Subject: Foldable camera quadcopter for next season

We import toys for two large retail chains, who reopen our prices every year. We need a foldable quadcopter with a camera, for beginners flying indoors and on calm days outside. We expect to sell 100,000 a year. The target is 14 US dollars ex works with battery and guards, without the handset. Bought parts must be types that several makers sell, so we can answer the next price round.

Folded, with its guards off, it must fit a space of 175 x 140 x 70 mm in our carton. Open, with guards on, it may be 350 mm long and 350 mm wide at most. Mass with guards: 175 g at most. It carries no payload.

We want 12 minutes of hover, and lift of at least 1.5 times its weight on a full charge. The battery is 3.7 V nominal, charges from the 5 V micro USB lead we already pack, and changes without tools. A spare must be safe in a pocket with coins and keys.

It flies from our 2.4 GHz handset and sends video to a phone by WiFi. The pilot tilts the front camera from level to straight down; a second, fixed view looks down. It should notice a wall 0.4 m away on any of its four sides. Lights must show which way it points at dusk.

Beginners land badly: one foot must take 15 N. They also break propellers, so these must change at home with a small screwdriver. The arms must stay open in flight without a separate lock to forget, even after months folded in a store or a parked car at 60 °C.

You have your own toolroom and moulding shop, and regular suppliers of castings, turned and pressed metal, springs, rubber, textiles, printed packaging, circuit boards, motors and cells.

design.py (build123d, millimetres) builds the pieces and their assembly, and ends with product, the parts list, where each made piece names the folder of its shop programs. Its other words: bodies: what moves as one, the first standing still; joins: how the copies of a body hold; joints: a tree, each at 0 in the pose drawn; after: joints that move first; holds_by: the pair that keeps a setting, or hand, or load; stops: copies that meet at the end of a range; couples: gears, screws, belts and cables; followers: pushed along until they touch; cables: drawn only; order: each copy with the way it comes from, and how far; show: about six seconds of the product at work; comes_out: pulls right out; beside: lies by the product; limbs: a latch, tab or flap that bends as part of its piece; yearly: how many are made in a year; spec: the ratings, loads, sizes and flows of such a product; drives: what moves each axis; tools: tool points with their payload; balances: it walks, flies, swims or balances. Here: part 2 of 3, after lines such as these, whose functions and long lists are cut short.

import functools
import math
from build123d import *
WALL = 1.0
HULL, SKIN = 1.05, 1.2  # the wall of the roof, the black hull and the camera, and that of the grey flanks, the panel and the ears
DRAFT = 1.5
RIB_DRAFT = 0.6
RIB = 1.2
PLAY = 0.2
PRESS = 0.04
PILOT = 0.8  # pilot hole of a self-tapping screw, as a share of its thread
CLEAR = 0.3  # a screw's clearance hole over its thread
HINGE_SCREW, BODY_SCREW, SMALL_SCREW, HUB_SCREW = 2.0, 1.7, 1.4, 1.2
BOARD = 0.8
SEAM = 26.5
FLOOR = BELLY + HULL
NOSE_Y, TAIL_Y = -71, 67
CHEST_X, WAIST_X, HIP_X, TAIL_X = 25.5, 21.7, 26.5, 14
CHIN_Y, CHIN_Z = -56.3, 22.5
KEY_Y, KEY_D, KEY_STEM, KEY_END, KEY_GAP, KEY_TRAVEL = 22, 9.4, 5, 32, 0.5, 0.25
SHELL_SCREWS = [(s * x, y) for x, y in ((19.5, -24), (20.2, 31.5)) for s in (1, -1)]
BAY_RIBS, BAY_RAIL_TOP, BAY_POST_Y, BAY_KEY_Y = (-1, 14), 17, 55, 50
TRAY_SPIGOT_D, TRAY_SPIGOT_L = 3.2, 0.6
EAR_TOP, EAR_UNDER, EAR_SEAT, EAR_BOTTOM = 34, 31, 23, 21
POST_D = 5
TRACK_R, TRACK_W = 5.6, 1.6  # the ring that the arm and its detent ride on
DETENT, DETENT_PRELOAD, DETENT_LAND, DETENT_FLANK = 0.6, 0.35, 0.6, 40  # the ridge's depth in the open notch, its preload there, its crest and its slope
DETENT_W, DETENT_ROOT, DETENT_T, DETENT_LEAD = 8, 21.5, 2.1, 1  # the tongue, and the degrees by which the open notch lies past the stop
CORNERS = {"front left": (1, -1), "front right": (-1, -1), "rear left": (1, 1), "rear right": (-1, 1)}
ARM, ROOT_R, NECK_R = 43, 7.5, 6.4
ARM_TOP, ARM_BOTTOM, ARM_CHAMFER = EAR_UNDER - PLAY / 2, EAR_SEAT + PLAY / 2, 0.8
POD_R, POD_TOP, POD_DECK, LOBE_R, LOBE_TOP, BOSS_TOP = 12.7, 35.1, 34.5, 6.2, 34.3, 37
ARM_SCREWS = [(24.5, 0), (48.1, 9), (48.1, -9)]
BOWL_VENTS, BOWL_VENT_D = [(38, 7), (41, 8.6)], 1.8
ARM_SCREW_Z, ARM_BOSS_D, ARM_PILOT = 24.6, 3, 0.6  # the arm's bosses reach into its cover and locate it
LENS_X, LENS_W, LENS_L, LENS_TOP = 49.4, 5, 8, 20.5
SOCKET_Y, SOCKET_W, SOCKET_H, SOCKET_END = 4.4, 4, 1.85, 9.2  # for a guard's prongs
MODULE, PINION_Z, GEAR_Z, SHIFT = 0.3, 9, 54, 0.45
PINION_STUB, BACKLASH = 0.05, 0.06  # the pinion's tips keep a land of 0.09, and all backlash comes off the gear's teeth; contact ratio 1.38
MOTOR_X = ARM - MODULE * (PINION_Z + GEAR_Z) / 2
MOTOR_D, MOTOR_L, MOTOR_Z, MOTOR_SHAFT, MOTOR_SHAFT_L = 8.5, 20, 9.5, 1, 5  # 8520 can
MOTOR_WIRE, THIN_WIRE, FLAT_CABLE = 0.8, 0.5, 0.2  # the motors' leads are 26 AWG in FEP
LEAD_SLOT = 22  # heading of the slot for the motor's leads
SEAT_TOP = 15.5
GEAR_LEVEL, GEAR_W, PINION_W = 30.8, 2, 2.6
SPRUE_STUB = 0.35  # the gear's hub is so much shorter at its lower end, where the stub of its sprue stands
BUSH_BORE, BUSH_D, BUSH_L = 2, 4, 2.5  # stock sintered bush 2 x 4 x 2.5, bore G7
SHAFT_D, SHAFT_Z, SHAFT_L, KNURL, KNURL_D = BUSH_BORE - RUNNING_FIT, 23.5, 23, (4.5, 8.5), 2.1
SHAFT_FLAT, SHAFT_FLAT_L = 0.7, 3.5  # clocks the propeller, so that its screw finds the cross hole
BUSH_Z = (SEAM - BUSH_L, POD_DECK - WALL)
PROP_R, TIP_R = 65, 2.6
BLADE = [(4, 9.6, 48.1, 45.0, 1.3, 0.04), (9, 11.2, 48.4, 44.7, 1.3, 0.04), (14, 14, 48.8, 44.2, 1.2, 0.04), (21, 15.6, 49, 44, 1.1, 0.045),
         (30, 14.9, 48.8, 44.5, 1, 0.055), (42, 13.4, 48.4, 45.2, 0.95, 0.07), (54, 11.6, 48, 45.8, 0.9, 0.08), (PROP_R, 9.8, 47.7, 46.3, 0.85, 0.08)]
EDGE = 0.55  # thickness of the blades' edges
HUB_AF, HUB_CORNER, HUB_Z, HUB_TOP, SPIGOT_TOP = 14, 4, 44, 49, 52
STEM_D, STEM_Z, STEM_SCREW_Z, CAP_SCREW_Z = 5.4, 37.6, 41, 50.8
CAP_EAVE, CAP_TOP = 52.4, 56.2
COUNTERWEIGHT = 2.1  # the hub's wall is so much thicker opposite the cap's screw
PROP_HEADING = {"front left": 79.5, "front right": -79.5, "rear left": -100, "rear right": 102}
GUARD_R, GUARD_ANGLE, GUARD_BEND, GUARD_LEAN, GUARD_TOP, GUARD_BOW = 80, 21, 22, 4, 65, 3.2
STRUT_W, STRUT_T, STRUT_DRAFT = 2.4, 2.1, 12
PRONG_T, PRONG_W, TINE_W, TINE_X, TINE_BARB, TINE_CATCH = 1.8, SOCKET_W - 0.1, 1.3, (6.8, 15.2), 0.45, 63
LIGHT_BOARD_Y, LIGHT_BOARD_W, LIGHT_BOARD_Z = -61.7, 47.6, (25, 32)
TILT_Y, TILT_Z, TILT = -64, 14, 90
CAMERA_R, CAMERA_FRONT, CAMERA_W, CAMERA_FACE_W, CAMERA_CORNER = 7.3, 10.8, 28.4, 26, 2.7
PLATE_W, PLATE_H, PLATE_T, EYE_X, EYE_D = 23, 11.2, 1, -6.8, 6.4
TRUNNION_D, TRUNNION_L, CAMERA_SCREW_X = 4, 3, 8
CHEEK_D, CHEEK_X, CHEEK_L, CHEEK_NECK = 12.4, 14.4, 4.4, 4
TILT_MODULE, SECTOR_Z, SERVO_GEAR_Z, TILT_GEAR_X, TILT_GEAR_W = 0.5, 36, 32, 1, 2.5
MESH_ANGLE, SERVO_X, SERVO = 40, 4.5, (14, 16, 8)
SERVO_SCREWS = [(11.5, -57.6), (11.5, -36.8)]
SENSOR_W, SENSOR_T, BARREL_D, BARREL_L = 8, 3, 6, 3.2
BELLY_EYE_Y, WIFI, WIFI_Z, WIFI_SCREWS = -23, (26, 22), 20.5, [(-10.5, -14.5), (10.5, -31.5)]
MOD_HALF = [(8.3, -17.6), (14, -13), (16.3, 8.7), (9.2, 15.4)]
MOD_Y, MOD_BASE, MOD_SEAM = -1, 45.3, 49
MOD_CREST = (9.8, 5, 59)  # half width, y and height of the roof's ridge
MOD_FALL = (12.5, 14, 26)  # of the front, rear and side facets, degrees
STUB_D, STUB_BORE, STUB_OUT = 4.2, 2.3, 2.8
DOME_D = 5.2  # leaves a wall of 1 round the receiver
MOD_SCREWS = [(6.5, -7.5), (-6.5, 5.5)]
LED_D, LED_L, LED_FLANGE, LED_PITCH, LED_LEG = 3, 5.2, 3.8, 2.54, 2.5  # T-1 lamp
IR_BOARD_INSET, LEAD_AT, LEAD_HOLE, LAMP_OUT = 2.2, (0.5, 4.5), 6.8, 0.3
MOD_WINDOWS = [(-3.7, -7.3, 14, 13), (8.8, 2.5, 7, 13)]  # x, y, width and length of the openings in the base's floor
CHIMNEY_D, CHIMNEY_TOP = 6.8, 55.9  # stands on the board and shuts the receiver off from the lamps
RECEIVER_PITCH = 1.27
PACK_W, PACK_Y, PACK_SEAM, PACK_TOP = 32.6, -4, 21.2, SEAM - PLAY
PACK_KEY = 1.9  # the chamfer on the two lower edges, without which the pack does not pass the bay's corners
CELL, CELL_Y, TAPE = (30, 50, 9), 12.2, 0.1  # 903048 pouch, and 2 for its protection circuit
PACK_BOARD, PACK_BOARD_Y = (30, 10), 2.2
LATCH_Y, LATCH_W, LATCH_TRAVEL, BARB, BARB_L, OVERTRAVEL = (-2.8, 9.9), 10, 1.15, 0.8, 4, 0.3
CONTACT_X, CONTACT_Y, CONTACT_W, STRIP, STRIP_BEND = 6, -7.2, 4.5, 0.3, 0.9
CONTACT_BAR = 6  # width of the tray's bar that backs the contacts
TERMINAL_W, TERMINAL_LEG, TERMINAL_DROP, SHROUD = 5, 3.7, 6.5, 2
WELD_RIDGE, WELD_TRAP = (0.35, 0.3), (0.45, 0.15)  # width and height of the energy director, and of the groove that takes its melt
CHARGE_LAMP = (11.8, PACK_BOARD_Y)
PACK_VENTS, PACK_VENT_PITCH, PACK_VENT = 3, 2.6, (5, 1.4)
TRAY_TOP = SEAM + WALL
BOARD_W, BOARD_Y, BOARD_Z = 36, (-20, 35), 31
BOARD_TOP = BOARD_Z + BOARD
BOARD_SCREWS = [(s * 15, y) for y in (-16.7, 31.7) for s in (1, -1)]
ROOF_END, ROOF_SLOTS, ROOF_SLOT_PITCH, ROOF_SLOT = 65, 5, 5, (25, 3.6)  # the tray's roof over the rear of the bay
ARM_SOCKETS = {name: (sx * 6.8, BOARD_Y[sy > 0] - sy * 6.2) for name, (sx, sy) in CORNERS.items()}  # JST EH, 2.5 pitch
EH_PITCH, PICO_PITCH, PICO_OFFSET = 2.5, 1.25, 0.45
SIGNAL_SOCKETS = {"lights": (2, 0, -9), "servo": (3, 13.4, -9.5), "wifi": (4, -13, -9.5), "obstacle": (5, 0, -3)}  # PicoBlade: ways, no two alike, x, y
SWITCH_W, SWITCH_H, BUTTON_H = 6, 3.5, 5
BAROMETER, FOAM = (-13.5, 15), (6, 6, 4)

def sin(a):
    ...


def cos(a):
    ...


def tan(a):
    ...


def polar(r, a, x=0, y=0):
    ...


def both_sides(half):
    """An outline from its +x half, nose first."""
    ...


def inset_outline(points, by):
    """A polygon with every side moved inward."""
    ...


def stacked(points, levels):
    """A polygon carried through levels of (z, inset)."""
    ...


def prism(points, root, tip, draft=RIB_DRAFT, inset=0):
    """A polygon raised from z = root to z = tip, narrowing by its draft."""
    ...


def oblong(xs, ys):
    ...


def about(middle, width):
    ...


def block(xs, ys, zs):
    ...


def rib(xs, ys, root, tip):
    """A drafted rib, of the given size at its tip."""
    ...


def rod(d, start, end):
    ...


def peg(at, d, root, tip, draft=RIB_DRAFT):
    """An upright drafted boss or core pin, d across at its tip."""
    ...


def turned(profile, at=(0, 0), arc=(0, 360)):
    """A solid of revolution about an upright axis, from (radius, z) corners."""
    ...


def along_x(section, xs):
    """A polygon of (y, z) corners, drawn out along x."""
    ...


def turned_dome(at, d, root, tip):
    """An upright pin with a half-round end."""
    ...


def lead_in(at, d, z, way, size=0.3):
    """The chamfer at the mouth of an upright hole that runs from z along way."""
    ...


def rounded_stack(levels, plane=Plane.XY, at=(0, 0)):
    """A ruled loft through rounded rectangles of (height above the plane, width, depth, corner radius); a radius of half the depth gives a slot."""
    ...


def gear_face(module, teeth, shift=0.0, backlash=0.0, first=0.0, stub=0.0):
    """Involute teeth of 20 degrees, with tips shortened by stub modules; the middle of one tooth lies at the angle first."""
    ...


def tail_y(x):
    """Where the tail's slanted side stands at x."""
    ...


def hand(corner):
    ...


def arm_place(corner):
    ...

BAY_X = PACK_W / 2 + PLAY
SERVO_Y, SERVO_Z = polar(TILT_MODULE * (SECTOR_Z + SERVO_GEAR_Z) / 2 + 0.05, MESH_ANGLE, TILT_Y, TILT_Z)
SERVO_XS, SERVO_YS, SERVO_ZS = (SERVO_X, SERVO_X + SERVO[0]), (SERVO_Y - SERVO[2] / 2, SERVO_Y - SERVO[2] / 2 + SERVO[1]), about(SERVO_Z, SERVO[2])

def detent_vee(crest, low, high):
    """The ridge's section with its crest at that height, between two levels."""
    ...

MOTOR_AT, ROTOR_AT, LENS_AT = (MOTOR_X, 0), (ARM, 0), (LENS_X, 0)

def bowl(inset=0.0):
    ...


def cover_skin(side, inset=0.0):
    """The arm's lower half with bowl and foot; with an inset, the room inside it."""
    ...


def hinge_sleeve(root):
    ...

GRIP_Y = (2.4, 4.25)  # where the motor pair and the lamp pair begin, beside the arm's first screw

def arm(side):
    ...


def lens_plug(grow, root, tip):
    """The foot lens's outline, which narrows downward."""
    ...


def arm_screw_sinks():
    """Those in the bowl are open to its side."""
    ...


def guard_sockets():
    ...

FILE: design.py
def arm_cover(side):
    floor = ARM_BOTTOM + WALL
    tongue_tip = TRACK_R - TRACK_W / 2 + 0.1
    with BuildPart() as room:
        add(cover_skin(side, WALL))
        add([hinge_sleeve(ARM_BOTTOM)] + [peg(at, 3 + 1.9 * WALL, 10, SEAM) for at in ARM_SCREWS], mode=Mode.SUBTRACT)
        add(peg(ROTOR_AT, BUSH_D + 2 * WALL, 8, SEAM), mode=Mode.SUBTRACT)
        add(Location((*LENS_AT, 0), (0, 0, 90)) * rounded_stack([(z, LENS_L + 2 * g, LENS_W + 2 * g, LENS_W / 2 + g) for z, g in ((10, 1.2), (LENS_TOP, 1))]), mode=Mode.SUBTRACT)
        # The root of the detent's tongue, and the stepped saddle of the leads
        add(rib((DETENT_ROOT, DETENT_ROOT + 2), about(0, 2 * ROOT_R), ARM_BOTTOM, ARM_BOTTOM + DETENT_T), mode=Mode.SUBTRACT)
        add([rib(about(ARM_SCREWS[0][0], 2 * WALL), (-side * (y - 0.4 * (wire > THIN_WIRE)), -side * ROOT_R), ARM_BOTTOM, SEAM - wire + 0.05)
             for y, wire in zip(GRIP_Y, (MOTOR_WIRE, THIN_WIRE))], mode=Mode.SUBTRACT)
        # Pads behind which a guard's barbs catch
        add([rib((ARM + SOCKET_END, ARM + POD_R), about(s * SOCKET_Y, SOCKET_W + 2 * WALL), 15, SEAM) for s in (1, -1)], mode=Mode.SUBTRACT)
        # The motor's seat, with three ribs under the can, a slot for its leads and one for air
        seat = peg(MOTOR_AT, MOTOR_D + 2.2, 0, SEAT_TOP) + rib((MOTOR_X + 4, ARM), about(0, 2.4), 8, SEAT_TOP - 0.5)
        bore = turned([(0, 0), (MOTOR_D / 2 - 0.4, 0), (MOTOR_D / 2 - PRESS, MOTOR_Z), (MOTOR_D / 2 - PRESS + (SEAM - MOTOR_Z) * tan(RIB_DRAFT), SEAM), (0, SEAM)], MOTOR_AT)
        bore -= [Location((*MOTOR_AT, 0), (0, 0, side * a)) * rib((MOTOR_D / 2 - 0.75, LOBE_R), about(0, WALL), -1, MOTOR_Z) for a in (22, 142, 262)]
        slots = [Location((*MOTOR_AT, 0), (0, 0, -side * a)) * rib((0, 7), about(0, 2.2), SEAM, 1) for a in (LEAD_SLOT, -3 * LEAD_SLOT)]
        add(seat - bore - slots - lead_in(MOTOR_AT, MOTOR_D + 0.1, SEAT_TOP, -1), mode=Mode.SUBTRACT)
    with BuildPart() as half:
        add(cover_skin(side))
        add(room.part, mode=Mode.SUBTRACT)
        # The detent: a tongue cut free of the floor, with a ridge under its tip; it lets go at about 0.1 N m
        add(rib((tongue_tip - 0.5, DETENT_ROOT + 0.5), about(0, DETENT_W), floor - 0.5, ARM_BOTTOM + DETENT_T))
        gap = block((tongue_tip - 0.9, DETENT_ROOT - 0.05), about(0, DETENT_W + 2), (ARM_BOTTOM - 1, SEAM)) - block((tongue_tip, DETENT_ROOT + 1), about(0, DETENT_W), (0, SEAM + 1))
        add(gap, mode=Mode.SUBTRACT)
        crest = EAR_SEAT - DETENT - DETENT_PRELOAD
        add(along_x(detent_vee(crest, crest, ARM_BOTTOM), (tongue_tip, tongue_tip + TRACK_W - 0.2)))
        # The propeller's wash enters by the deck's slots, passes the can and leaves by these vents
        add([peg((x, s * y), BOWL_VENT_D, 8, SEAM, 0) for x, y in BOWL_VENTS for s in (1, -1)], mode=Mode.SUBTRACT)
        # Hinge bore, bush seat, lens seat, the guard's sockets and screw holes
        add(peg((0, 0), POST_D + PLAY - 0.05, SEAM + 1, ARM_BOTTOM - 1), mode=Mode.SUBTRACT)
        add([peg(ROTOR_AT, BUSH_D - PRESS, SEAM, BUSH_Z[0], 0), lead_in(ROTOR_AT, BUSH_D, SEAM, -1), peg(ROTOR_AT, BUSH_D - 0.8, BUSH_Z[0], 12.5)], mode=Mode.SUBTRACT)
        add(lens_plug(0, 8, LENS_TOP + 0.01), mode=Mode.SUBTRACT)
        add(guard_sockets() + [peg(at, ARM_BOSS_D, SEAM + 0.1, SEAM - ARM_PILOT, 5) for at in ARM_SCREWS], mode=Mode.SUBTRACT)
        add(arm_screw_sinks() + [peg(at, SMALL_SCREW + CLEAR, ARM_SCREW_Z - 1, SEAM + 1, 0) for at in ARM_SCREWS], mode=Mode.SUBTRACT)
    return half.part


@functools.cache
def make_arm_a():
    return arm(-1)


@functools.cache
def make_arm_b():
    with BuildPart() as other:
        add(mirror(make_arm_a(), Plane.XZ, mode=Mode.PRIVATE))
    return other.part


@functools.cache
def make_arm_cover_a():
    return arm_cover(-1)


@functools.cache
def make_arm_cover_b():
    with BuildPart() as other:
        add(mirror(make_arm_cover_a(), Plane.XZ, mode=Mode.PRIVATE))
    return other.part


LAMP_Z = LENS_TOP + WALL


@functools.cache
def make_foot_lens():
    with BuildPart() as lens:
        add(lens_plug(-0.04, 8, LENS_TOP))
        add(bowl(-0.4), mode=Mode.INTERSECT)
        add(Pos(-0.3, 0, 0) * lens_plug(0.3, LENS_TOP, LAMP_Z))
        add(turned_dome(LENS_AT, LED_D + 0.1, LAMP_Z, LAMP_Z - LED_L + 0.8), mode=Mode.SUBTRACT)
    return lens.part


def make_main_gear():
    top, hub = GEAR_LEVEL + GEAR_W, (BUSH_Z[0] + BUSH_L + PLAY + SPRUE_STUB, BUSH_Z[1] - PLAY)
    with BuildPart() as gear:
        extrude(Pos(0, 0, GEAR_LEVEL) * gear_face(MODULE, GEAR_Z, -SHIFT, BACKLASH, 180 / GEAR_Z), amount=GEAR_W)
        add(peg((0, 0), 13, top, GEAR_LEVEL + WALL, 3), mode=Mode.SUBTRACT)
        add([peg((0, 0), 3.8, GEAR_LEVEL, z) for z in hub])
        with Locations((0, 0, top)), PolarLocations(4.4, 6):
            Hole(1.4)
        add([peg((0, 0), KNURL_D - 2 * PRESS, *hub, 0), lead_in((0, 0), SHAFT_D, hub[1], -1)], mode=Mode.SUBTRACT)
    return gear.part


def make_pinion():
    with BuildPart() as pinion:
        extrude(gear_face(MODULE, PINION_Z, SHIFT, stub=PINION_STUB), amount=PINION_W)
        add(peg((0, 0), MOTOR_SHAFT - PRESS / 2, 0, PINION_W, 0), mode=Mode.SUBTRACT)
    return pinion.part


def shaft_profile(d):
    end = SHAFT_D / 2 - 0.2
    point = 1.5 * (d / 2 - end)
    return [(0, 0), (end, 0), (d / 2, point), (d / 2, SHAFT_L - point), (end, SHAFT_L), (0, SHAFT_L)]


def shaft_flat(top, play=0.0):
    """What the flat takes off a shaft that ends at top."""
    return block(about(0, SHAFT_D + 1), (SHAFT_FLAT + play, SHAFT_D), (top - SHAFT_FLAT_L + 5 * play, top + 1))


def make_rotor_shaft():
    with BuildPart() as shaft:
        add([turned(shaft_profile(SHAFT_D)), peg((0, 0), KNURL_D, *KNURL, 0)])
        add([rod(HUB_SCREW + 0.05, (0, -2, STEM_SCREW_Z - SHAFT_Z), (0, 2, STEM_SCREW_Z - SHAFT_Z)), shaft_flat(SHAFT_L)], mode=Mode.SUBTRACT)
    return shaft.part


def hub_body(levels):
    """The rounded hexagon of hub and cap, through levels of (z, size across the flats)."""
    with BuildPart() as body:
        for z, af in levels:
            with BuildSketch(Plane.XY.offset(z)) as section:
                RegularPolygon(af / 2, 6, major_radius=False)
                fillet(section.vertices(), HUB_CORNER * af / HUB_AF)
        loft(ruled=True)
    return body.part


def blade_section(row, reach, lift):
    """Three points across a blade's section: reach is a share of the half chord, lift of the half thickness."""
    r, chord, lead, trail, thick, camber = row
    height = lambda u: (lead + trail) / 2 + u * (lead - trail) / 2 + (1 - u * u) * (camber * chord + lift * (thick - EDGE) / 2) + lift * EDGE / 2
    return [(u * chord / 2, height(u)) for u in (-reach, 0, reach)]


HUB_WAIST = (HUB_Z + HUB_TOP) / 2
BLADE_ROWS = BLADE + [(PROP_R + 12, *BLADE[-1][1:])]


@functools.cache
def make_propeller_ccw():
    with BuildPart() as blade:
        for row in BLADE_ROWS:
            under, over = blade_section(row, 1.15, -1), blade_section(row, 1.15, 1)
            with BuildSketch(Plane.YZ.offset(row[0])):
                with BuildLine():
                    ThreePointArc(*under)
                    ThreePointArc(*over)
                    Line(under[0], over[0])
                    Line(under[2], over[2])
                make_face()
        loft()
        with BuildSketch(Plane.XY.offset(HUB_Z - 3)) as plan:
            with BuildLine():
                for s in (1, -1):
                    Spline([(r, s * chord / 2) for r, chord, *_ in BLADE])
                for r, chord, *_ in (BLADE[0], BLADE[-1]):
                    Line((r, -chord / 2), (r, chord / 2))
            make_face()
            fillet(plan.vertices().group_by(Axis.X)[-1], TIP_R)
        extrude(amount=12, mode=Mode.INTERSECT)
    spigot = HUB_AF - 2 * WALL - 0.15
    with BuildPart() as propeller:
        add(hub_body([(HUB_Z, HUB_AF), (HUB_WAIST, HUB_AF + 0.08), (HUB_TOP, HUB_AF)]))
        with PolarLocations(0, 2):
            add(blade.part)
        hollow = hub_body([(HUB_Z - 1, HUB_AF - 2 * WALL), (HUB_TOP - WALL, HUB_AF - 2 * WALL - 0.2)])
        add(hollow - rib(about(0, HUB_AF), (-HUB_AF, WALL + COUNTERWEIGHT - HUB_AF / 2), HUB_TOP, HUB_Z - 2), mode=Mode.SUBTRACT)
        add(peg((0, 0), STEM_D, HUB_TOP - WALL, STEM_Z))
        # The cap's spigot, with the boss of its screw and a twin that balances it
        add(hub_body([(HUB_TOP, spigot), (SPIGOT_TOP, spigot - 0.15)]) - hub_body([(HUB_TOP, spigot - 2 * WALL), (SPIGOT_TOP, spigot - 2 * WALL + 0.15)]))
        add([rib(about(0, 2.8), (s * 2, s * (spigot / 2 - 0.5)), HUB_TOP, SPIGOT_TOP) for s in (1, -1)])
        add([peg((0, 0), SHAFT_D + 0.05, STEM_Z, SHAFT_Z + SHAFT_L, 0) - shaft_flat(SHAFT_Z + SHAFT_L, 0.02), lead_in((0, 0), SHAFT_D, STEM_Z, 1)], mode=Mode.SUBTRACT)
        add(propeller_pilots(), mode=Mode.SUBTRACT)
    return propeller.part


def propeller_pilots(out=HUB_AF / 2):
    return [rod(PILOT * HUB_SCREW, (0, -STEM_D / 2 - 0.2, STEM_SCREW_Z), (0, out, STEM_SCREW_Z)), rod(PILOT * HUB_SCREW, (0, 1.9, CAP_SCREW_Z), (0, out, CAP_SCREW_Z))]


@functools.cache
def make_propeller_cw():
    with BuildPart() as other:
        add(mirror(make_propeller_ccw(), Plane.YZ, mode=Mode.PRIVATE))
    return other.part


def cap_skin(inset=0.0):
    return hub_body([(HUB_TOP - inset, HUB_AF - 2 * inset), (CAP_EAVE - 0.5 * inset, HUB_AF - 2 * inset - 0.15), (CAP_TOP - 0.3 - 1.1 * inset, 2.8), (CAP_TOP - 1.1 * inset, 1)])


def cap_screw_hole(out=HUB_AF / 2 + 1):
    return rod(HUB_SCREW + 0.2, (0, HUB_AF / 2 - WALL - 0.3, CAP_SCREW_Z), (0, out, CAP_SCREW_Z))


def make_propeller_cap():
    with BuildPart() as cap:
        add(cap_skin())
        add([cap_skin(WALL), cap_screw_hole()], mode=Mode.SUBTRACT)
    return cap.part


GUARD_Z = SEAM - (SOCKET_H - PRONG_T) / 2 - STRUT_T


def guard_line(by=0.0, start=POD_R, top=GUARD_TOP):
    """A strut's line, by above its middle: flat, then curving up to the bow."""
    mid = GUARD_Z + STRUT_T / 2
    arc = [polar(GUARD_BEND - by, a, GUARD_R - GUARD_BEND - 1, mid + GUARD_BEND) for a in (-90, -45, -GUARD_LEAN)]
    points = [(x, 0, z) for x, z in [(start, mid + by), *arc, (arc[2][0] + (top - arc[2][1]) * tan(GUARD_LEAN), top)]]
    return Wire([Edge.make_line(*points[:2]), Edge.make_three_point_arc(*points[1:4]), Edge.make_line(*points[3:])])


def guard_dish(under, over):
    """The dish that the guard lies in, between two offsets from its middle."""
    lines = [guard_line(under), guard_line(over)]
    ends = [Edge.make_line(*(line @ k for line in lines)) for k in (0, 1)]
    return Solid.revolve(Face(Wire([*lines[0].edges(), *lines[1].edges(), *ends])), 180, Axis.Z).rotate(Axis.Z, -90)


def make_guard():
    with BuildPart() as strut:
        with BuildSketch(Plane.YZ.offset(POD_R - 1)):
            with Locations((0, GUARD_Z + STRUT_T / 2)):
                Trapezoid(STRUT_W + 0.7, STRUT_T + 1, 90 - STRUT_DRAFT, rotation=180)
        sweep(path=guard_line(0, POD_R - 1, GUARD_TOP - 1))
    with BuildPart() as guard:
        with PolarLocations(0, 2, -GUARD_ANGLE, 2 * GUARD_ANGLE, endpoint=True):
            add(strut.part)
        inner, outer = about(SOCKET_Y, PRONG_W)
        root = [(TINE_X[0], inner), (TINE_X[1], inner), polar(TINE_X[1] + 10, GUARD_ANGLE - 2), (TINE_X[1], outer), (TINE_X[0], outer)]
        add([prism([(x, s * y) for x, y in root], GUARD_Z - 1, SEAM + 1, 0) for s in (1, -1)])
        half = GUARD_ANGLE + math.degrees((STRUT_W / 2 + 0.4) / GUARD_R)
        add(prism([(0, 0), polar(GUARD_R + 15, -half), polar(GUARD_R + 15, half)], GUARD_TOP + 1, GUARD_TOP - GUARD_BOW))
        add(guard_dish(-STRUT_T / 2, STRUT_T / 2), mode=Mode.INTERSECT)
        # Two split prongs, whose tines spring in and catch behind the pod's pads; the struts' deeper ends stop on its wall
        edge, catch = PRONG_W / 2, SOCKET_END
        side = [(TINE_X[0], edge - 0.2), (catch - 0.6, edge + TINE_BARB), (catch - TINE_BARB / tan(TINE_CATCH), edge + TINE_BARB), (catch, edge), (POD_R + 1, edge)]
        with BuildSketch(Plane.XY.offset(GUARD_Z + STRUT_T - PRONG_T)):
            with Locations((0, SOCKET_Y), (0, -SOCKET_Y)):
                Polygon(*((x, -y) for x, y in side), *reversed(side), align=None)
        extrude(amount=PRONG_T)
        with BuildSketch(Plane.XY.offset(GUARD_Z)):
            for s in (1, -1):
                SlotCenterPoint((TINE_X[0], s * SOCKET_Y), (TINE_X[1] - edge + TINE_W, s * SOCKET_Y), 2 * (edge - TINE_W))
        extrude(amount=STRUT_T, mode=Mode.SUBTRACT)
    return guard.part


# ---------------------------------------------------------------- camera and its tilt drive

FACING = Plane((0, 0, 0), x_dir=(1, 0, 0), z_dir=(0, -1, 0))
ACROSS = Plane.YZ
SENSOR_Y = -CAMERA_FRONT + 0.2 + BARREL_L
TENON = 3  # of the sector in the camera's back


def camera_front_skin(inset=0.0):
    h, face = 2 * CAMERA_R - 2 * inset, CAMERA_FRONT - 1.9 * inset
    return rounded_stack([(-inset, CAMERA_W - 2 * inset, h, CAMERA_CORNER - inset), (face - 0.5, CAMERA_FACE_W + 0.4 - 2 * inset, h - 0.4, CAMERA_CORNER - inset),
                          (face, CAMERA_FACE_W - 0.6 - 2 * inset, h - 1.2, CAMERA_CORNER - 0.4 - inset)], FACING)


def make_camera_front():
    with BuildPart() as room:
        add(camera_front_skin(HULL))
        add(FACING * peg((CAMERA_SCREW_X, 0), 3.2, CAMERA_FRONT, 0), mode=Mode.SUBTRACT)
        # Ledges on which the sensor lies
        add([FACING * rib(about(EYE_X, 3), (s * (BARREL_D / 2 + 0.3), s * CAMERA_R), CAMERA_FRONT, -SENSOR_Y) for s in (1, -1)], mode=Mode.SUBTRACT)
    with BuildPart() as front:
        add(camera_front_skin())
        add(room.part, mode=Mode.SUBTRACT)
        r, tip = TRUNNION_D / 2, WALL + TRUNNION_L
        trunnion = turned([(0, 0), (r, 0), (r, tip - 0.3), (r - 0.3, tip), (0, tip)])
        add([Plane((s * (CAMERA_W / 2 - WALL), 0, 0), z_dir=(s, 0, 0)) * trunnion for s in (1, -1)])
        add(rounded_stack([(z, PLATE_W + PLAY, PLATE_H + PLAY, 1.7) for z in (CAMERA_FRONT - PLATE_T, CAMERA_FRONT + 1)], FACING), mode=Mode.SUBTRACT)
        add(FACING * peg((EYE_X, 0), BARREL_D + 0.1, CAMERA_FRONT, -SENSOR_Y, 0), mode=Mode.SUBTRACT)
        add(FACING * peg((CAMERA_SCREW_X, 0), PILOT * SMALL_SCREW, -1, 4.6, 0), mode=Mode.SUBTRACT)
    return front.part


def camera_back_skin(inset=0.0):
    r, half = CAMERA_R - inset, CAMERA_W / 2 - inset
    with BuildPart() as skin:
        with BuildSketch(Plane.XZ):
            RectangleRounded(2 * half, 2 * r, CAMERA_CORNER - inset)
            split(bisect_by=Plane.XZ, keep=Keep.BOTTOM)
        revolve(axis=Axis.X)
        split(bisect_by=Plane.XZ.offset(inset), keep=Keep.BOTTOM)
    return skin.part


def camera_back_holes():
    return [FACING * peg((CAMERA_SCREW_X, 0), 3, -CAMERA_R - 1, -1.2),
            block(about(TILT_GEAR_X + TILT_GEAR_W / 2, TILT_GEAR_W + 0.1), (CAMERA_R - 2, CAMERA_R + 1), about(0, TENON)),
            block(about(EYE_X, 6.5), (CAMERA_R - 3, CAMERA_R + 1), about(2.2, 1.2))]


def trunnion_notches():
    return [rod(TRUNNION_D + 0.1, (s * CAMERA_W, 0, 0), (s * (CAMERA_W / 2 - WALL - 0.2), 0, 0)) for s in (1, -1)]


def make_camera_back():
    with BuildPart() as room:
        add(camera_back_skin(HULL))
        add(FACING * peg((CAMERA_SCREW_X, 0), 3 + 1.9 * WALL, -CAMERA_R, 0), mode=Mode.SUBTRACT)
    with BuildPart() as back:
        add(camera_back_skin())
        add(room.part, mode=Mode.SUBTRACT)
        # A finger that presses the sensor on its ledges
        add(FACING * rib(about(EYE_X, 3), about(-2, RIB), 0.7 - CAMERA_R + 0.1, -SENSOR_Y - SENSOR_T))
        add(trunnion_notches(), mode=Mode.SUBTRACT)
        add(camera_back_holes() + [FACING * peg((CAMERA_SCREW_X, 0), SMALL_SCREW + CLEAR, -2, 1, 0)], mode=Mode.SUBTRACT)
    return back.part


def make_face_plate():
    with BuildPart() as plate:
        with BuildSketch():
            RectangleRounded(PLATE_W, PLATE_H, 1.6)
            with Locations((EYE_X, 0)):
                Circle(EYE_D / 2, mode=Mode.SUBTRACT)
        extrude(amount=PLATE_T)
    return plate.part


def cheek_pilot(top=CHIN_Z - TILT_Z + 1):
    return rod(PILOT * SMALL_SCREW, (0, TRUNNION_D / 2 + 1, CHEEK_L / 2), (0, top, CHEEK_L / 2))


def make_cheek():
    """The round boss beside the camera; z points away from the camera, y up."""
    r, top = CHEEK_D / 2, CHIN_Z - TILT_Z
    with BuildPart() as cheek:
        add(turned([(0, 0), (r, 0), (r - 0.1, CHEEK_L - 0.6), (r - 0.7, CHEEK_L), (0, CHEEK_L)]))
        add(peg((0, 0), CHEEK_D - 2.3 * WALL, 0, CHEEK_L - WALL, DRAFT), mode=Mode.SUBTRACT)
        add(peg((0, 0), TRUNNION_D + PLAY + 1.9 * WALL, CHEEK_L - WALL, 0))
        add(prism(oblong(about(0, CHEEK_NECK), (TRUNNION_D / 2 + 0.5, top)), 0, CHEEK_L - 0.6))
        add([peg((0, 0), TRUNNION_D + PLAY, 0, CHEEK_L - WALL), lead_in((0, 0), TRUNNION_D + PLAY, 0, 1), cheek_pilot()], mode=Mode.SUBTRACT)
    return cheek.part


def make_tilt_sector():
    """x points aft and y up; the teeth span the camera's swing."""
    with BuildPart() as sector:
        with BuildSketch():
            add(gear_face(TILT_MODULE, SECTOR_Z, backlash=0.08, first=MESH_ANGLE + 180 / SECTOR_Z))
            ends = (MESH_ANGLE - 11 * 360 / SECTOR_Z, MESH_ANGLE + 2 * 360 / SECTOR_Z)
            Polygon((0, 0), polar(20, ends[0]), (25, 0), polar(20, ends[1]), align=None, mode=Mode.INTERSECT)
            Circle(CAMERA_R, mode=Mode.SUBTRACT)
            with Locations((CAMERA_R - 1, 0)):
                Rectangle(3, TENON - 0.1)
        extrude(amount=TILT_GEAR_W)
    return sector.part


SPLINE_D, SPLINE_FLAT = 2.8, 1.1


def servo_spline(grow=0.0):
    with BuildSketch() as spline:
        Circle(SPLINE_D / 2 + grow)
        Rectangle(2 * (SPLINE_FLAT + grow), 5, mode=Mode.INTERSECT)
    return spline.sketch


def make_servo_gear():
    with BuildPart() as gear:
        extrude(gear_face(TILT_MODULE, SERVO_GEAR_Z, backlash=0.08, first=MESH_ANGLE + 180), amount=TILT_GEAR_W)
        add(turned([(2.6, TILT_GEAR_W), (2.7, 1.2), (5.2, 1.2), (5.3, TILT_GEAR_W)]), mode=Mode.SUBTRACT)
        extrude(Pos(0, 0, WALL) * servo_spline(0.03), amount=TILT_GEAR_W, mode=Mode.SUBTRACT)
        add(peg((0, 0), HUB_SCREW + CLEAR, 0, WALL, 0), mode=Mode.SUBTRACT)
    return gear.part


def make_servo_strap():
    (x, y0), (_, y1) = SERVO_SCREWS
    top = SERVO_ZS[1] + WALL
    with BuildPart() as strap:
        with BuildSketch(Plane.XY.offset(SERVO_ZS[1])):
            SlotCenterPoint((x, (y0 + y1) / 2), (x, y1), 4.4)
            with Locations((x, SERVO_YS[1] - 1.5)):
                Rectangle(SERVO[0] + 2.2, 3)
            with Locations(*SERVO_SCREWS):
                Circle((SMALL_SCREW + CLEAR) / 2, mode=Mode.SUBTRACT)
        extrude(amount=WALL)
        add([block((x + s * (SERVO[0] / 2 + 0.1), x + s * (SERVO[0] / 2 + 1.1)), about(SERVO_YS[1] - 1.5, 3), (top - 3, top)) for s in (1, -1)])
    return strap.part


# ---------------------------------------------------------------- obstacle module

MOD_PLAN = both_sides(MOD_HALF)
MOD_SIDE = MOD_HALF[1][0] + (MOD_Y - MOD_HALF[1][1]) * (MOD_HALF[2][0] - MOD_HALF[1][0]) / (MOD_HALF[2][1] - MOD_HALF[1][1])
STUBS = [(0, MOD_SIDE), (90, MOD_HALF[3][1] - MOD_Y), (180, MOD_SIDE), (270, MOD_Y - MOD_HALF[0][1])]  # heading, distance to the wall
IR_BOARD_TOP = MOD_SEAM - 0.25
DOME_TOP = 60.4


def stubs(d, start, end):
    return [rod(d, (*polar(wall + start, a, 0, MOD_Y), MOD_SEAM), (*polar(wall + end, a, 0, MOD_Y), MOD_SEAM)) for a, wall in STUBS]


def lamp_bores():
    """A seat in the wall for each lamp's body, and the bore through which its lens looks."""
    return stubs(STUB_BORE, -2, STUB_OUT + 1) + stubs(LED_D + 0.1, -2, LAMP_OUT - 0.5)


def module_cover_skin(inset=0.0):
    x, y, z = MOD_CREST
    front, rear, side = MOD_FALL
    facets = [(0, -tan(front), 1), (0, tan(rear), 1), (tan(side), -tan(front) * 1.1, 1), (-tan(side), -tan(front) * 1.1, 1)]
    with BuildPart() as skin:
        add(prism(MOD_PLAN, MOD_SEAM - inset, 62, DRAFT, inset))
        for normal in map(Vector, facets):
            split(bisect_by=Plane(Vector(math.copysign(x, normal.X), y, z) - normal.normalized() * inset, z_dir=normal), keep=Keep.BOTTOM)
    return skin.part


def make_module_cover():
    with BuildPart() as cover:
        add([module_cover_skin(), *stubs(STUB_D, -1.5, STUB_OUT)])
        split(bisect_by=Plane.XY.offset(MOD_SEAM))
        chimney = peg((0, MOD_Y), CHIMNEY_D + 2 * WALL, 62, MOD_SEAM)
        add(module_cover_skin(WALL) - [peg(at, 3.6, 62, MOD_SEAM) for at in MOD_SCREWS] - chimney, mode=Mode.SUBTRACT)
        add([peg(at, d, MOD_SEAM + 0.1, IR_BOARD_TOP, 0) for at, d in [((0, MOD_Y), CHIMNEY_D + 2 * WALL), *((at, 3.6) for at in MOD_SCREWS)]])
        add([peg((0, MOD_Y), CHIMNEY_D - 0.1, MOD_BASE, CHIMNEY_TOP), peg((0, MOD_Y), DOME_D + 0.1, CHIMNEY_TOP, DOME_TOP, 0)], mode=Mode.SUBTRACT)
        add(lamp_bores(), mode=Mode.SUBTRACT)
        add([peg(at, PILOT * BODY_SCREW, MOD_BASE, MOD_SEAM + 5.5, 0) for at in MOD_SCREWS], mode=Mode.SUBTRACT)
    return cover.part


def make_module_dome():
    """The receiver's lens stands in it. It is frosted inside, and scatters echoes from all sides onto that lens."""
    with BuildPart() as dome:
        add([turned_dome((0, MOD_Y), DOME_D, CHIMNEY_TOP, DOME_TOP), peg((0, MOD_Y), CHIMNEY_D - 0.3, CHIMNEY_TOP - WALL, CHIMNEY_TOP, 0)])
        add([turned_dome((0, MOD_Y), LED_D + 0.1, CHIMNEY_TOP - WALL, DOME_TOP - 1.05), lead_in((0, MOD_Y), LED_D + 0.1, CHIMNEY_TOP - WALL, 1)], mode=Mode.SUBTRACT)
    return dome.part


def module_base_skin(inset=0.0):
    return stacked(MOD_PLAN, [(MOD_SEAM + inset, inset), (MOD_BASE + 0.9 + 0.5 * inset, inset + 0.15), (MOD_BASE + inset, 1 + 0.5 * inset)])


def make_module_base():
    with BuildPart() as base:
        add([module_base_skin(), *stubs(STUB_D, -1.5, STUB_OUT)])
        split(bisect_by=Plane.XY.offset(MOD_SEAM), keep=Keep.BOTTOM)
        add(module_base_skin(WALL), mode=Mode.SUBTRACT)
        with BuildSketch(Plane.XY.offset(MOD_BASE)):
            for x, y, w, l in MOD_WINDOWS:
                with Locations((x, y)):
                    RectangleRounded(w, l, 2)
        extrude(amount=WALL, mode=Mode.SUBTRACT)
        add([peg(at, 4, MOD_BASE + 0.5, IR_BOARD_TOP - BOARD) for at in MOD_SCREWS])
        add(lamp_bores(), mode=Mode.SUBTRACT)
        add([peg(at, BODY_SCREW + CLEAR, MOD_BASE, MOD_SEAM, 0) for at in MOD_SCREWS] + [peg(LEAD_AT, LEAD_HOLE, MOD_BASE, MOD_SEAM, 0)], mode=Mode.SUBTRACT)
    return base.part


# ---------------------------------------------------------------- battery pack and its contacts

PACK_BOTTOM = FLOOR + 0.1
PACK_PLAN = both_sides([(PACK_W / 2 - 0.8, PACK_Y), (PACK_W / 2, PACK_Y + 0.8), (PACK_W / 2, tail_y(PACK_W / 2) - 0.6), (TAIL_X - 0.2, TAIL_Y - 0.4)])
CELL_Z = PACK_BOTTOM + WALL + TAPE  # the cell lies flat on the floor, with 1.45 above it to swell into
PACK_PINS = [(s * x, y) for x, y in ((11, CELL_Y - 2), (9, CELL_Y + CELL[1] + 2)) for s in (1, -1)]
TERMINAL_NOTCH = 0.6
USB_W, USB_Z = 8.6, (PACK_SEAM - 0.5, PACK_SEAM + 3)  # round the flared mouth of a micro USB B socket


def pack_skin(far, inset=0.0):
    """One half of the case, from its seam to z = far."""
    way = math.copysign(1, far - PACK_SEAM)
    with BuildPart() as skin:
        add(stacked(PACK_PLAN, [(PACK_SEAM - way * inset, inset), (far - way * (0.5 + 0.7 * inset), inset + 0.1), (far - way * inset, 0.6 + 0.7 * inset)]))
        for s in (1, -1) if way < 0 else ():
            normal = Vector(s, 0, -1).normalized()
            split(bisect_by=Plane(Vector(s * (PACK_W / 2 - 0.1 - PACK_KEY), 0, far) - normal * inset, z_dir=normal), keep=Keep.BOTTOM)
    return skin.part


def terminal_notches(depth):
    return [block(about(s * CONTACT_X, TERMINAL_W + PLAY), (PACK_Y - 1, PACK_Y + WALL + 0.2), (PACK_SEAM, PACK_SEAM + depth)) for s in (1, -1)]


def terminal_shrouds(far):
    """A fin on each side of each terminal. Two keys on one ring can still reach in between, so the terminals must be redrawn before release."""
    xs = [s * CONTACT_X + k * (TERMINAL_W / 2 + 0.25 + WALL / 2) for s in (1, -1) for k in (1, -1)]
    return [rib(about(x, WALL), (PACK_Y - SHROUD, PACK_Y + 0.7), PACK_SEAM, far) for x in xs]


def usb_window():
    return block((-PACK_W / 2 - 1, -PACK_W / 2 + 1.2), about(PACK_BOARD_Y, USB_W), USB_Z)


def weld_line(root, tip, depth):
    """A bead along the middle of the case's rim, root wide at the seam and tip wide so deep under it."""
    outer, inner = (stacked(PACK_PLAN, [(PACK_SEAM, (WALL + s * root) / 2), (PACK_SEAM - depth, (WALL + s * tip) / 2)]) for s in (-1, 1))
    return outer - inner - usb_window() - terminal_notches(-1)


LATCH_STOP_Y = PACK_BOARD_Y + PACK_BOARD[1] / 2 - 1
LATCH_STOP_Z = PACK_SEAM - BOARD - LATCH_TRAVEL * (LATCH_STOP_Y + 0.5 - LATCH_Y[0]) / (LATCH_Y[1] - LATCH_Y[0])

def make_pack_bottom():
    root, board = PACK_BOTTOM + WALL / 2, PACK_SEAM - BOARD
    with BuildPart() as room:
        add(pack_skin(PACK_BOTTOM, WALL))
        # Ribs under the charger, and a bulkhead that shuts the cell's room off from the latch
        add([rib(about(s * PACK_PINS[0][0], WALL), (PACK_Y, PACK_PINS[0][1]), root, board) for s in (1, -1)], mode=Mode.SUBTRACT)
        add(rib(about(0, PACK_W), (CELL_Y - 0.3 - 0.9, CELL_Y - 0.3), root, board), mode=Mode.SUBTRACT)
        add([peg(at, 3.3, root, PACK_SEAM) for at in PACK_PINS], mode=Mode.SUBTRACT)
    with BuildPart() as half:
        add(pack_skin(PACK_BOTTOM))
        add(room.part, mode=Mode.SUBTRACT)
        add(terminal_shrouds(PACK_BOTTOM + 0.5))
        add(weld_line(WELD_TRAP[0], WELD_TRAP[0] - 0.1, WELD_TRAP[1]), mode=Mode.SUBTRACT)
        add([peg(at, 1.5, PACK_SEAM + 1, PACK_SEAM - 4.5, 0) for at in PACK_PINS] + terminal_notches(-TERMINAL_NOTCH) + [usb_window()], mode=Mode.SUBTRACT)
        # The latch: a tongue in the floor under the charger. Its barb is also its button, and a post stops it on the board
        zs = (PACK_BOTTOM - 1, PACK_BOTTOM + 2)
        add(block(about(0, LATCH_W + 2), (LATCH_Y[0], LATCH_Y[1] + 1), zs) - block(about(0, LATCH_W), (LATCH_Y[0] - 1, LATCH_Y[1]), zs), mode=Mode.SUBTRACT)
        barb = [(LATCH_Y[1] - BARB_L, PACK_BOTTOM), (LATCH_Y[1] - 1.5, PACK_BOTTOM - BARB), (LATCH_Y[1], PACK_BOTTOM - BARB), (LATCH_Y[1], PACK_BOTTOM)]
        add([along_x(barb, about(0, LATCH_W)), rib(about(0, 4), about(LATCH_STOP_Y, WALL), root, LATCH_STOP_Z)])
    return half.part


def make_pack_lid():
    """Its energy director is drawn as moulded: the crest melts into the floor of the bottom's groove."""
    root = PACK_TOP - WALL / 2
    with BuildPart() as room:
        add(pack_skin(PACK_TOP, WALL))
        add(rib((PACK_BOARD[0] / 2 - 0.8, PACK_W / 2), about(PACK_BOARD_Y, 4), root, PACK_SEAM), mode=Mode.SUBTRACT)
        add([peg(at, 2.4, root, PACK_SEAM) for at in PACK_PINS] + [rib(about(x, 2), (y, TAIL_Y), root, PACK_SEAM) for x, y in PACK_PINS[2:]], mode=Mode.SUBTRACT)
    with BuildPart() as half:
        add(pack_skin(PACK_TOP))
        add(room.part, mode=Mode.SUBTRACT)
        add([peg(at, 1.4, PACK_SEAM, PACK_SEAM - 2) for at in PACK_PINS] + terminal_shrouds(PACK_SEAM + 2) + [weld_line(WELD_RIDGE[0], 0.02, WELD_RIDGE[1])])
        add(terminal_notches(STRIP + 0.05) + [usb_window(), peg(CHARGE_LAMP, 2.4, PACK_SEAM, PACK_TOP, 0)], mode=Mode.SUBTRACT)
        # Vents over the charger, clear of the cell's tabs
        with BuildSketch(Plane.XY.offset(PACK_TOP)):
            with Locations((0, PACK_BOARD_Y - 1)), GridLocations(PACK_VENT_PITCH, 1, PACK_VENTS, 1):
                SlotOverall(*PACK_VENT, rotation=90)
        extrude(amount=-WALL, mode=Mode.SUBTRACT)
    return half.part


def bent_strip(flats, angles, width):
    """A strip that starts along +x on z = 0; a positive angle folds it up."""
    with BuildPart() as strip:
        with BuildSketch(Plane.XZ):
            with BuildLine():
                under, heading = Vector(0, 0), 0
                up = lambda a: Vector(-sin(a), cos(a))
                Line(under, under + up(0) * STRIP)
                for flat, angle in zip(flats, [*angles, 0]):
                    end = under + Vector(cos(heading), sin(heading)) * flat
                    for by in (0, STRIP):
                        Line(under + up(heading) * by, end + up(heading) * by)
                    under = end
                    if angle:
                        r = STRIP_BEND + STRIP if angle > 0 else -STRIP_BEND
                        centre = under + up(heading) * r
                        for by in (0, STRIP):
                            ThreePointArc(*(centre - up(heading + angle * k) * (r - by) for k in (0, 0.5, 1)))
                        heading += angle
                        under = centre - up(heading) * r
                Line(under, under + up(heading) * STRIP)
            make_face()
        extrude(amount=width / 2, both=True)
    return strip.part


CONTACT_FLATS, CONTACT_ANGLES, CONTACT_TOP = (10.9, 5.4, 1.1), (28, -56), BOARD_TOP + 1
TERMINAL_FLATS, TERMINAL_ANGLES = (TERMINAL_LEG, TERMINAL_DROP - STRIP_BEND), (-90,)
TERMINAL_Y = PACK_Y - 0.1 + STRIP_BEND + TERMINAL_LEG


def make_battery_contact():
    return bent_strip(CONTACT_FLATS, CONTACT_ANGLES, CONTACT_W)


def make_pack_terminal():
    return bent_strip(TERMINAL_FLATS, TERMINAL_ANGLES, TERMINAL_W)


def make_board_tray():
    """Roof over the rear of the battery bay, and seat of the flight board; its front bar backs the contacts, and the rear arms' leads lie on its slotted tail."""
    (fx, fy), (bx, by) = SHELL_SCREWS[0], BOARD_SCREWS[0]
    rear, start = SHELL_SCREWS[2], BOARD_SCREWS[2][1] - 1.5
    edge, ledge = bx + 1.5, BAY_X + 2.5
    roof = [(edge, start), (edge, BAY_POST_Y - 5), (ledge, BAY_POST_Y - 1.5), (ledge, BAY_POST_Y + 1.5), (TAIL_X - 1.2, ROOF_END)]
    with BuildPart() as tray:
        with BuildSketch(Plane.XY.offset(SEAM)):
            for s in (1, -1):
                for a, b, w in (((bx, by), BOARD_SCREWS[2], 3), ((bx, by), (fx, fy), 5), (BOARD_SCREWS[2], rear, 5)):
                    SlotCenterPoint((s * (a[0] + b[0]) / 2, (a[1] + b[1]) / 2), (s * b[0], b[1]), w)
            with Locations((0, CONTACT_Y - STRIP / 2 - CONTACT_BAR / 2)):
                Rectangle(2 * bx, CONTACT_BAR)
            Polygon(*both_sides(roof), align=None)
            with Locations((0, (start + ROOF_END) / 2)), GridLocations(1, ROOF_SLOT_PITCH, 1, ROOF_SLOTS):
                SlotOverall(*ROOF_SLOT, mode=Mode.SUBTRACT)
        extrude(amount=WALL)
        add(along_x([(ROOF_END - 2, SEAM), (ROOF_END, SEAM), (ROOF_END, SEAM + WALL / 2)], about(0, 2 * ledge)), mode=Mode.SUBTRACT)
        add([peg(at, 3.6, TRAY_TOP, BOARD_Z) for at in BOARD_SCREWS])
        # A spigot under each lug locates the tray; the shell's bosses clamp the lugs
        add([peg(at, TRAY_SPIGOT_D - 0.1, SEAM, SEAM - TRAY_SPIGOT_L, 5) for at in SHELL_SCREWS])
        add([peg(at, BODY_SCREW + CLEAR, SEAM - 1, TRAY_TOP, 0) for at in SHELL_SCREWS], mode=Mode.SUBTRACT)
        add([peg(at, PILOT * BODY_SCREW, SEAM, BOARD_Z, 0) for at in BOARD_SCREWS], mode=Mode.SUBTRACT)
    return tray.part


def make_barometer_foam():
    """Open-cell, and taped by its top to a post of the upper shell: its bare underside lies on the sensor's port."""
    with BuildPart() as foam:
        with BuildSketch():
            RectangleRounded(*FOAM[:2], 0.8)
        extrude(amount=FOAM[2])
    return foam.part


# ---------------------------------------------------------------- circuit boards

BOARD_HOLE, EH_HOLE, PICO_HOLE, WIRE_HOLE = 2.0, 0.95, 0.5, 0.7
CONTACT_SLOT = (CONTACT_W + 0.5, 0.6)
AERIAL_AT = (15.5, 12)
LIGHT_LEADS, IR_LEADS = [(-5, 1.2), (-3, 1.2)], [(LEAD_AT[0] + k * 1.6, LEAD_AT[1]) for k in (-1, 0, 1)]


def ways(count, pitch):
    return [(k - (count - 1) / 2) * pitch for k in range(count)]


FLIGHT_OUTLINE = oblong(about(0, BOARD_W), BOARD_Y)
LIGHT_OUTLINE = oblong(about(0, LIGHT_BOARD_W), about(0, LIGHT_BOARD_Z[1] - LIGHT_BOARD_Z[0]))
PACK_OUTLINE = oblong(about(0, PACK_BOARD[0]), about(PACK_BOARD_Y, PACK_BOARD[1]))
RECEIVER_LEGS = [(x, MOD_Y) for x in ways(3, RECEIVER_PITCH)]
LAMP_BACKS = [(a, wall + LAMP_OUT - LED_L) for a, wall in STUBS]  # heading, and distance of each infrared lamp's flange


def ir_outline():
    """An octagon with a notch for each lamp."""
    (x0, y0), (x1, y1), (x2, y2), (x3, y3) = inset_outline(MOD_PLAN, IR_BOARD_INSET)[:4]
    w, (side, rear, _, front) = LED_FLANGE / 2 + 0.3, (back - 0.1 for _, back in LAMP_BACKS)
    return both_sides([(w, MOD_Y - front), (w, y0), (x0, y0), (x1, y1), (x1, MOD_Y - w), (side, MOD_Y - w), (side, MOD_Y + w),
                       (x2 - 0.5, MOD_Y + w), (x2 - 0.5, y2), (x3, y3), (w, y3), (w, MOD_Y + rear)])


def bare_board(outline, holes, slots=(), corner=0.6):
    with BuildPart() as board:
        with BuildSketch() as face:
            with BuildLine():
                Polyline(*outline, close=True)
            make_face()
            fillet(face.vertices(), corner)
            for at, d in holes:
                with Locations(at):
                    Circle(d / 2, mode=Mode.SUBTRACT)
            for at in slots:
                with Locations(at):
                    SlotOverall(*CONTACT_SLOT, mode=Mode.SUBTRACT)
        extrude(amount=BOARD, dir=(0, 0, 1))
    return board.part


def make_flight_board():
    holes = [(at, BOARD_HOLE) for at in BOARD_SCREWS] + [(AERIAL_AT, WIRE_HOLE)]
    holes += [((x + dx, y), EH_HOLE) for x, y in ARM_SOCKETS.values() for dx in ways(4, EH_PITCH)]
    holes += [((x + dx, y), PICO_HOLE) for count, x, y in SIGNAL_SOCKETS.values() for dx in ways(count, PICO_PITCH)]
    return bare_board(FLIGHT_OUTLINE, holes, [(s * CONTACT_X, CONTACT_Y) for s in (1, -1)], 2)


def make_light_board():
    return bare_board(LIGHT_OUTLINE, [(at, WIRE_HOLE) for at in LIGHT_LEADS])


def make_obstacle_board():
    return bare_board(ir_outline(), [(at, BOARD_HOLE) for at in MOD_SCREWS] + [(at, WIRE_HOLE) for at in IR_LEADS] + [(at, PICO_HOLE) for at in RECEIVER_LEGS])


def make_charger_board():
    return bare_board(PACK_OUTLINE, [])


# ---------------------------------------------------------------- bought parts

def make_screw(d, length):
    """Pan head self-tapping screw with a cross recess."""
    r, head, h = d / 2, 0.95 * d, 0.83 * d
    with BuildPart() as screw:
        add(turned([(0, -length), (0.2 * r, -length), (r, 0.8 * d - length), (r, 0), (head, 0), (head, 0.58 * h), (0.7 * head, h), (0, h)]))
        add([Rot(0, 0, a) * prism(oblong(about(0, 1.15 * d), about(0, 0.3 * d)), h, 0.45 * h, 10) for a in (0, 90)], mode=Mode.SUBTRACT)
    return screw.part


ROTOR_BORE = 14


def make_motor():
    with BuildPart() as can:
        r = MOTOR_D / 2
        add(turned([(0, 0), (r - 0.2, 0), (r, 0.2), (r, MOTOR_L - 0.3), (r - 0.3, MOTOR_L), (1.5, MOTOR_L), (1.5, MOTOR_L + 0.5), (0, MOTOR_L + 0.5)]))
        add(peg((0, 0), MOTOR_SHAFT + 0.04, MOTOR_L + 1, MOTOR_L - ROTOR_BORE, 0), mode=Mode.SUBTRACT)
    return can.part


PINION_LEVEL = GEAR_LEVEL - (PINION_W - GEAR_W) / 2


def make_motor_rotor():
    with BuildPart() as shaft:
        add(peg((0, 0), MOTOR_SHAFT, MOTOR_L - ROTOR_BORE + 0.05, MOTOR_L + MOTOR_SHAFT_L, 0))
        chamfer(shaft.edges().sort_by(Axis.Z)[-1], 0.15)
    return shaft.part


def make_bush():
    with BuildPart() as bush:
        r, bore = BUSH_D / 2, BUSH_BORE / 2
        add(turned([(bore, 0), (r - 0.15, 0), (r, 0.15), (r, BUSH_L - 0.15), (r - 0.15, BUSH_L), (bore, BUSH_L)]))
    return bush.part


def make_lamp():
    with BuildPart() as lamp:
        add([turned_dome((0, 0), LED_D, 0, LED_L), peg((0, 0), LED_FLANGE, 0, 1, 0)])
        add([block(about(x, 0.5), about(0, 0.5), (-LED_LEG, 0)) for x in ways(2, LED_PITCH)])
    return lamp.part


RECEIVER_Z = CHIMNEY_TOP - WALL - 1.1


def make_receiver():
    """A T-1 case on three long legs."""
    with BuildPart() as receiver:
        add([turned_dome((0, MOD_Y), LED_D, RECEIVER_Z, RECEIVER_Z + LED_L), peg((0, MOD_Y), LED_FLANGE, RECEIVER_Z, RECEIVER_Z + 1, 0)])
        add([peg(at, PICO_HOLE - 0.1, RECEIVER_Z, IR_BOARD_TOP - BOARD - 0.8, 0) for at in RECEIVER_LEGS])
    return receiver.part


def make_camera_sensor():
    """The lens looks along +z from the front of its holder."""
    with BuildPart() as sensor:
        add([block(about(0, SENSOR_W), about(0, SENSOR_W), (-SENSOR_T, 0)), peg((0, 0), BARREL_D, 0, BARREL_L, 0)])
        add(turned([(0, BARREL_L - 0.5), (1, BARREL_L - 0.5), (2.3, BARREL_L), (0, BARREL_L)]), mode=Mode.SUBTRACT)
    return sensor.part


def make_wifi_module():
    (w, l), top = WIFI, WIFI_Z + BOARD
    with BuildPart() as module:
        add(block(about(0, w), about(BELLY_EYE_Y, l), (WIFI_Z, top)))
        add(block((-6, 8), about(BELLY_EYE_Y, 11), (top, top + 1.8)))
        add([block(about(x, 8), about(BELLY_EYE_Y + s * (l / 2 - 1.5), 3), (top, top + 1.2)) for x, s in ((EYE_X, -1), (0, 1))])
        add([peg(at, SMALL_SCREW + CLEAR, WIFI_Z, top, 0) for at in WIFI_SCREWS], mode=Mode.SUBTRACT)
    return module.part


def make_servo():
    with BuildPart() as case:
        add(block(SERVO_XS, SERVO_YS, SERVO_ZS))
        fillet(case.edges().filter_by(Axis.X), 0.6)
        add(rod(5, (SERVO_X, SERVO_Y, SERVO_Z), (SERVO_X - 0.7, SERVO_Y, SERVO_Z)))
        add(rod(SPLINE_D + 0.06, (SERVO_X - 1, SERVO_Y, SERVO_Z), (SERVO_X + 5, SERVO_Y, SERVO_Z)), mode=Mode.SUBTRACT)
    return case.part


def make_servo_output():
    with BuildPart() as output:
        extrude(Pos(0, 0, WALL) * servo_spline(), amount=TILT_GEAR_W - WALL + 0.2)
        add(peg((0, 0), SPLINE_D, TILT_GEAR_W + 0.2, SERVO_X - TILT_GEAR_X + 4.95, 0))
        add(peg((0, 0), PILOT * HUB_SCREW, WALL, WALL + 4, 0), mode=Mode.SUBTRACT)
    return output.part


TABS, TAB_L, TAB_T = [(CONTACT_X, 4.5), (-CONTACT_X, 4.5), (0, 1.2)], 8, 0.15  # place and width of plus, minus and thermistor


def make_cell():
    with BuildPart() as cell:
        add(block(about(0, CELL[0]), (CELL_Y, CELL_Y + CELL[1]), (CELL_Z, CELL_Z + CELL[2])))
        fillet(cell.edges().filter_by(Axis.Y), 2)
        add([block(about(x, w), (CELL_Y - TAB_L, CELL_Y), (PACK_SEAM, PACK_SEAM + TAB_T)) for x, w in TABS])
    return cell.part


EH_SOCKET, EH_CAVITY, EH_MOUTH, EH_OUT = (12.5, 8.2, 4.3), (11, 5, 3), 6.7, 1.5  # JST S4B-EH


def eh_tongue(grip=0.0):
    w, depth, h = EH_CAVITY
    ys = (-EH_MOUTH, depth - EH_MOUTH)
    return block(about(0, w + grip), ys, about(EH_SOCKET[2] / 2, h + grip)) + block(about(0, 3), ys, (EH_SOCKET[2] / 2, EH_SOCKET[2]))


def make_arm_socket():
    """Its pins stand on the origin and its mouth faces -y."""
    with BuildPart() as socket:
        add(block(about(0, EH_SOCKET[0]), (-EH_MOUTH, EH_SOCKET[1] - EH_MOUTH), (0, EH_SOCKET[2])))
        add(eh_tongue(), mode=Mode.SUBTRACT)
        add([peg((x, 0), EH_HOLE - 0.1, 0, -3.2, 0) for x in ways(4, EH_PITCH)])
    return socket.part


def make_arm_plug():
    with BuildPart() as plug:
        add([eh_tongue(PRESS), block(about(0, EH_SOCKET[0] - 0.5), (-EH_MOUTH - EH_OUT, -EH_MOUTH), (0.5, EH_SOCKET[2]))])
    return plug.part


PICO_H, PICO_MATED, PICO_DEPTH = 4.2, 5.7, 3.2  # Molex PicoBlade 53047


def pico_tongue(count, grip=0.0):
    w = (count - 1) * PICO_PITCH + 2
    return block(about(0, w + grip), about(PICO_OFFSET, 2.2 + grip), (1.5, PICO_H)) + block(about(0, w / 2), (PICO_OFFSET - PICO_DEPTH / 2, 0), (1.5, PICO_H))


def make_signal_socket(count):
    with BuildPart() as socket:
        add(block(about(0, (count - 1) * PICO_PITCH + 3), about(PICO_OFFSET, PICO_DEPTH), (0, PICO_H)))
        add(pico_tongue(count), mode=Mode.SUBTRACT)
        add([peg((x, 0), PICO_HOLE - 0.1, 0, -2.3, 0) for x in ways(count, PICO_PITCH)])
    return socket.part


def make_signal_plug(count):
    with BuildPart() as plug:
        add([pico_tongue(count, PRESS), block(about(0, (count - 1) * PICO_PITCH + 3), about(PICO_OFFSET, PICO_DEPTH), (PICO_H, PICO_MATED))])
    return plug.part


def make_switch():
    with BuildPart() as case:
        add(block(about(0, SWITCH_W), about(0, SWITCH_W), (0, SWITCH_H)))
        add([block(about(sx * (SWITCH_W / 2 + 0.7), 1.6), about(sy * 2.25, 0.7), (0, 0.3)) for sx in (1, -1) for sy in (1, -1)])
        add(peg((0, 0), 3.6, SWITCH_H, 1.5, 0), mode=Mode.SUBTRACT)
    return case.part


def make_switch_button():
    with BuildPart() as button:
        add(peg((0, 0), 3.5, 1.5 + KEY_TRAVEL, BUTTON_H, 0))
    return button.part


# ---------------------------------------------------------------- places

NUMBER = {corner: k + 1 for k, corner in enumerate(CORNERS)}
CLOCKWISE = [corner for corner in CORNERS if hand(corner) < 0]
ANTICLOCKWISE = [corner for corner in CORNERS if hand(corner) > 0]
FLIP = Rot(180, 0, 0)
TILT_AT = Pos(0, TILT_Y, TILT_Z)
GUARD_HEAP, GUARD_PITCH = (150, -75), 19  # the guards are packed loose, and lie nested beside the folded craft


def on_arm(corner, x, y, z):
    return (arm_place(corner) * Pos(x, y, z)).position


def rotor_place(corner):
    return Location(on_arm(corner, ARM, 0, 0), (0, 0, PROP_HEADING[corner]))


def screwed(at, head_toward):
    return Location(Plane(at, z_dir=head_toward))


def outward(corner):
    """The side of a propeller's stem that faces away from the body."""
    return -math.copysign(1, CORNERS[corner][0] * sin(PROP_HEADING[corner]))


def arm_socket_place(corner):
    return Location((*ARM_SOCKETS[corner], BOARD_TOP), (0, 0, 180 * (CORNERS[corner][1] > 0)))


def signal_place(name):
    return Pos(*SIGNAL_SOCKETS[name][1:], BOARD_TOP)


def ir_lamp_place(heading, back):
    return Location(Plane((*polar(back, heading, 0, MOD_Y), MOD_SEAM), x_dir=polar(1, heading + 90), z_dir=polar(1, heading)))


LIGHT_BOARD_AT = Location(Plane((0, LIGHT_BOARD_Y, sum(LIGHT_BOARD_Z) / 2), x_dir=(1, 0, 0), z_dir=(0, -1, 0)))
SERVO_AXLE = Location(Plane((TILT_GEAR_X, SERVO_Y, SERVO_Z), x_dir=(0, 1, 0), z_dir=(1, 0, 0)))
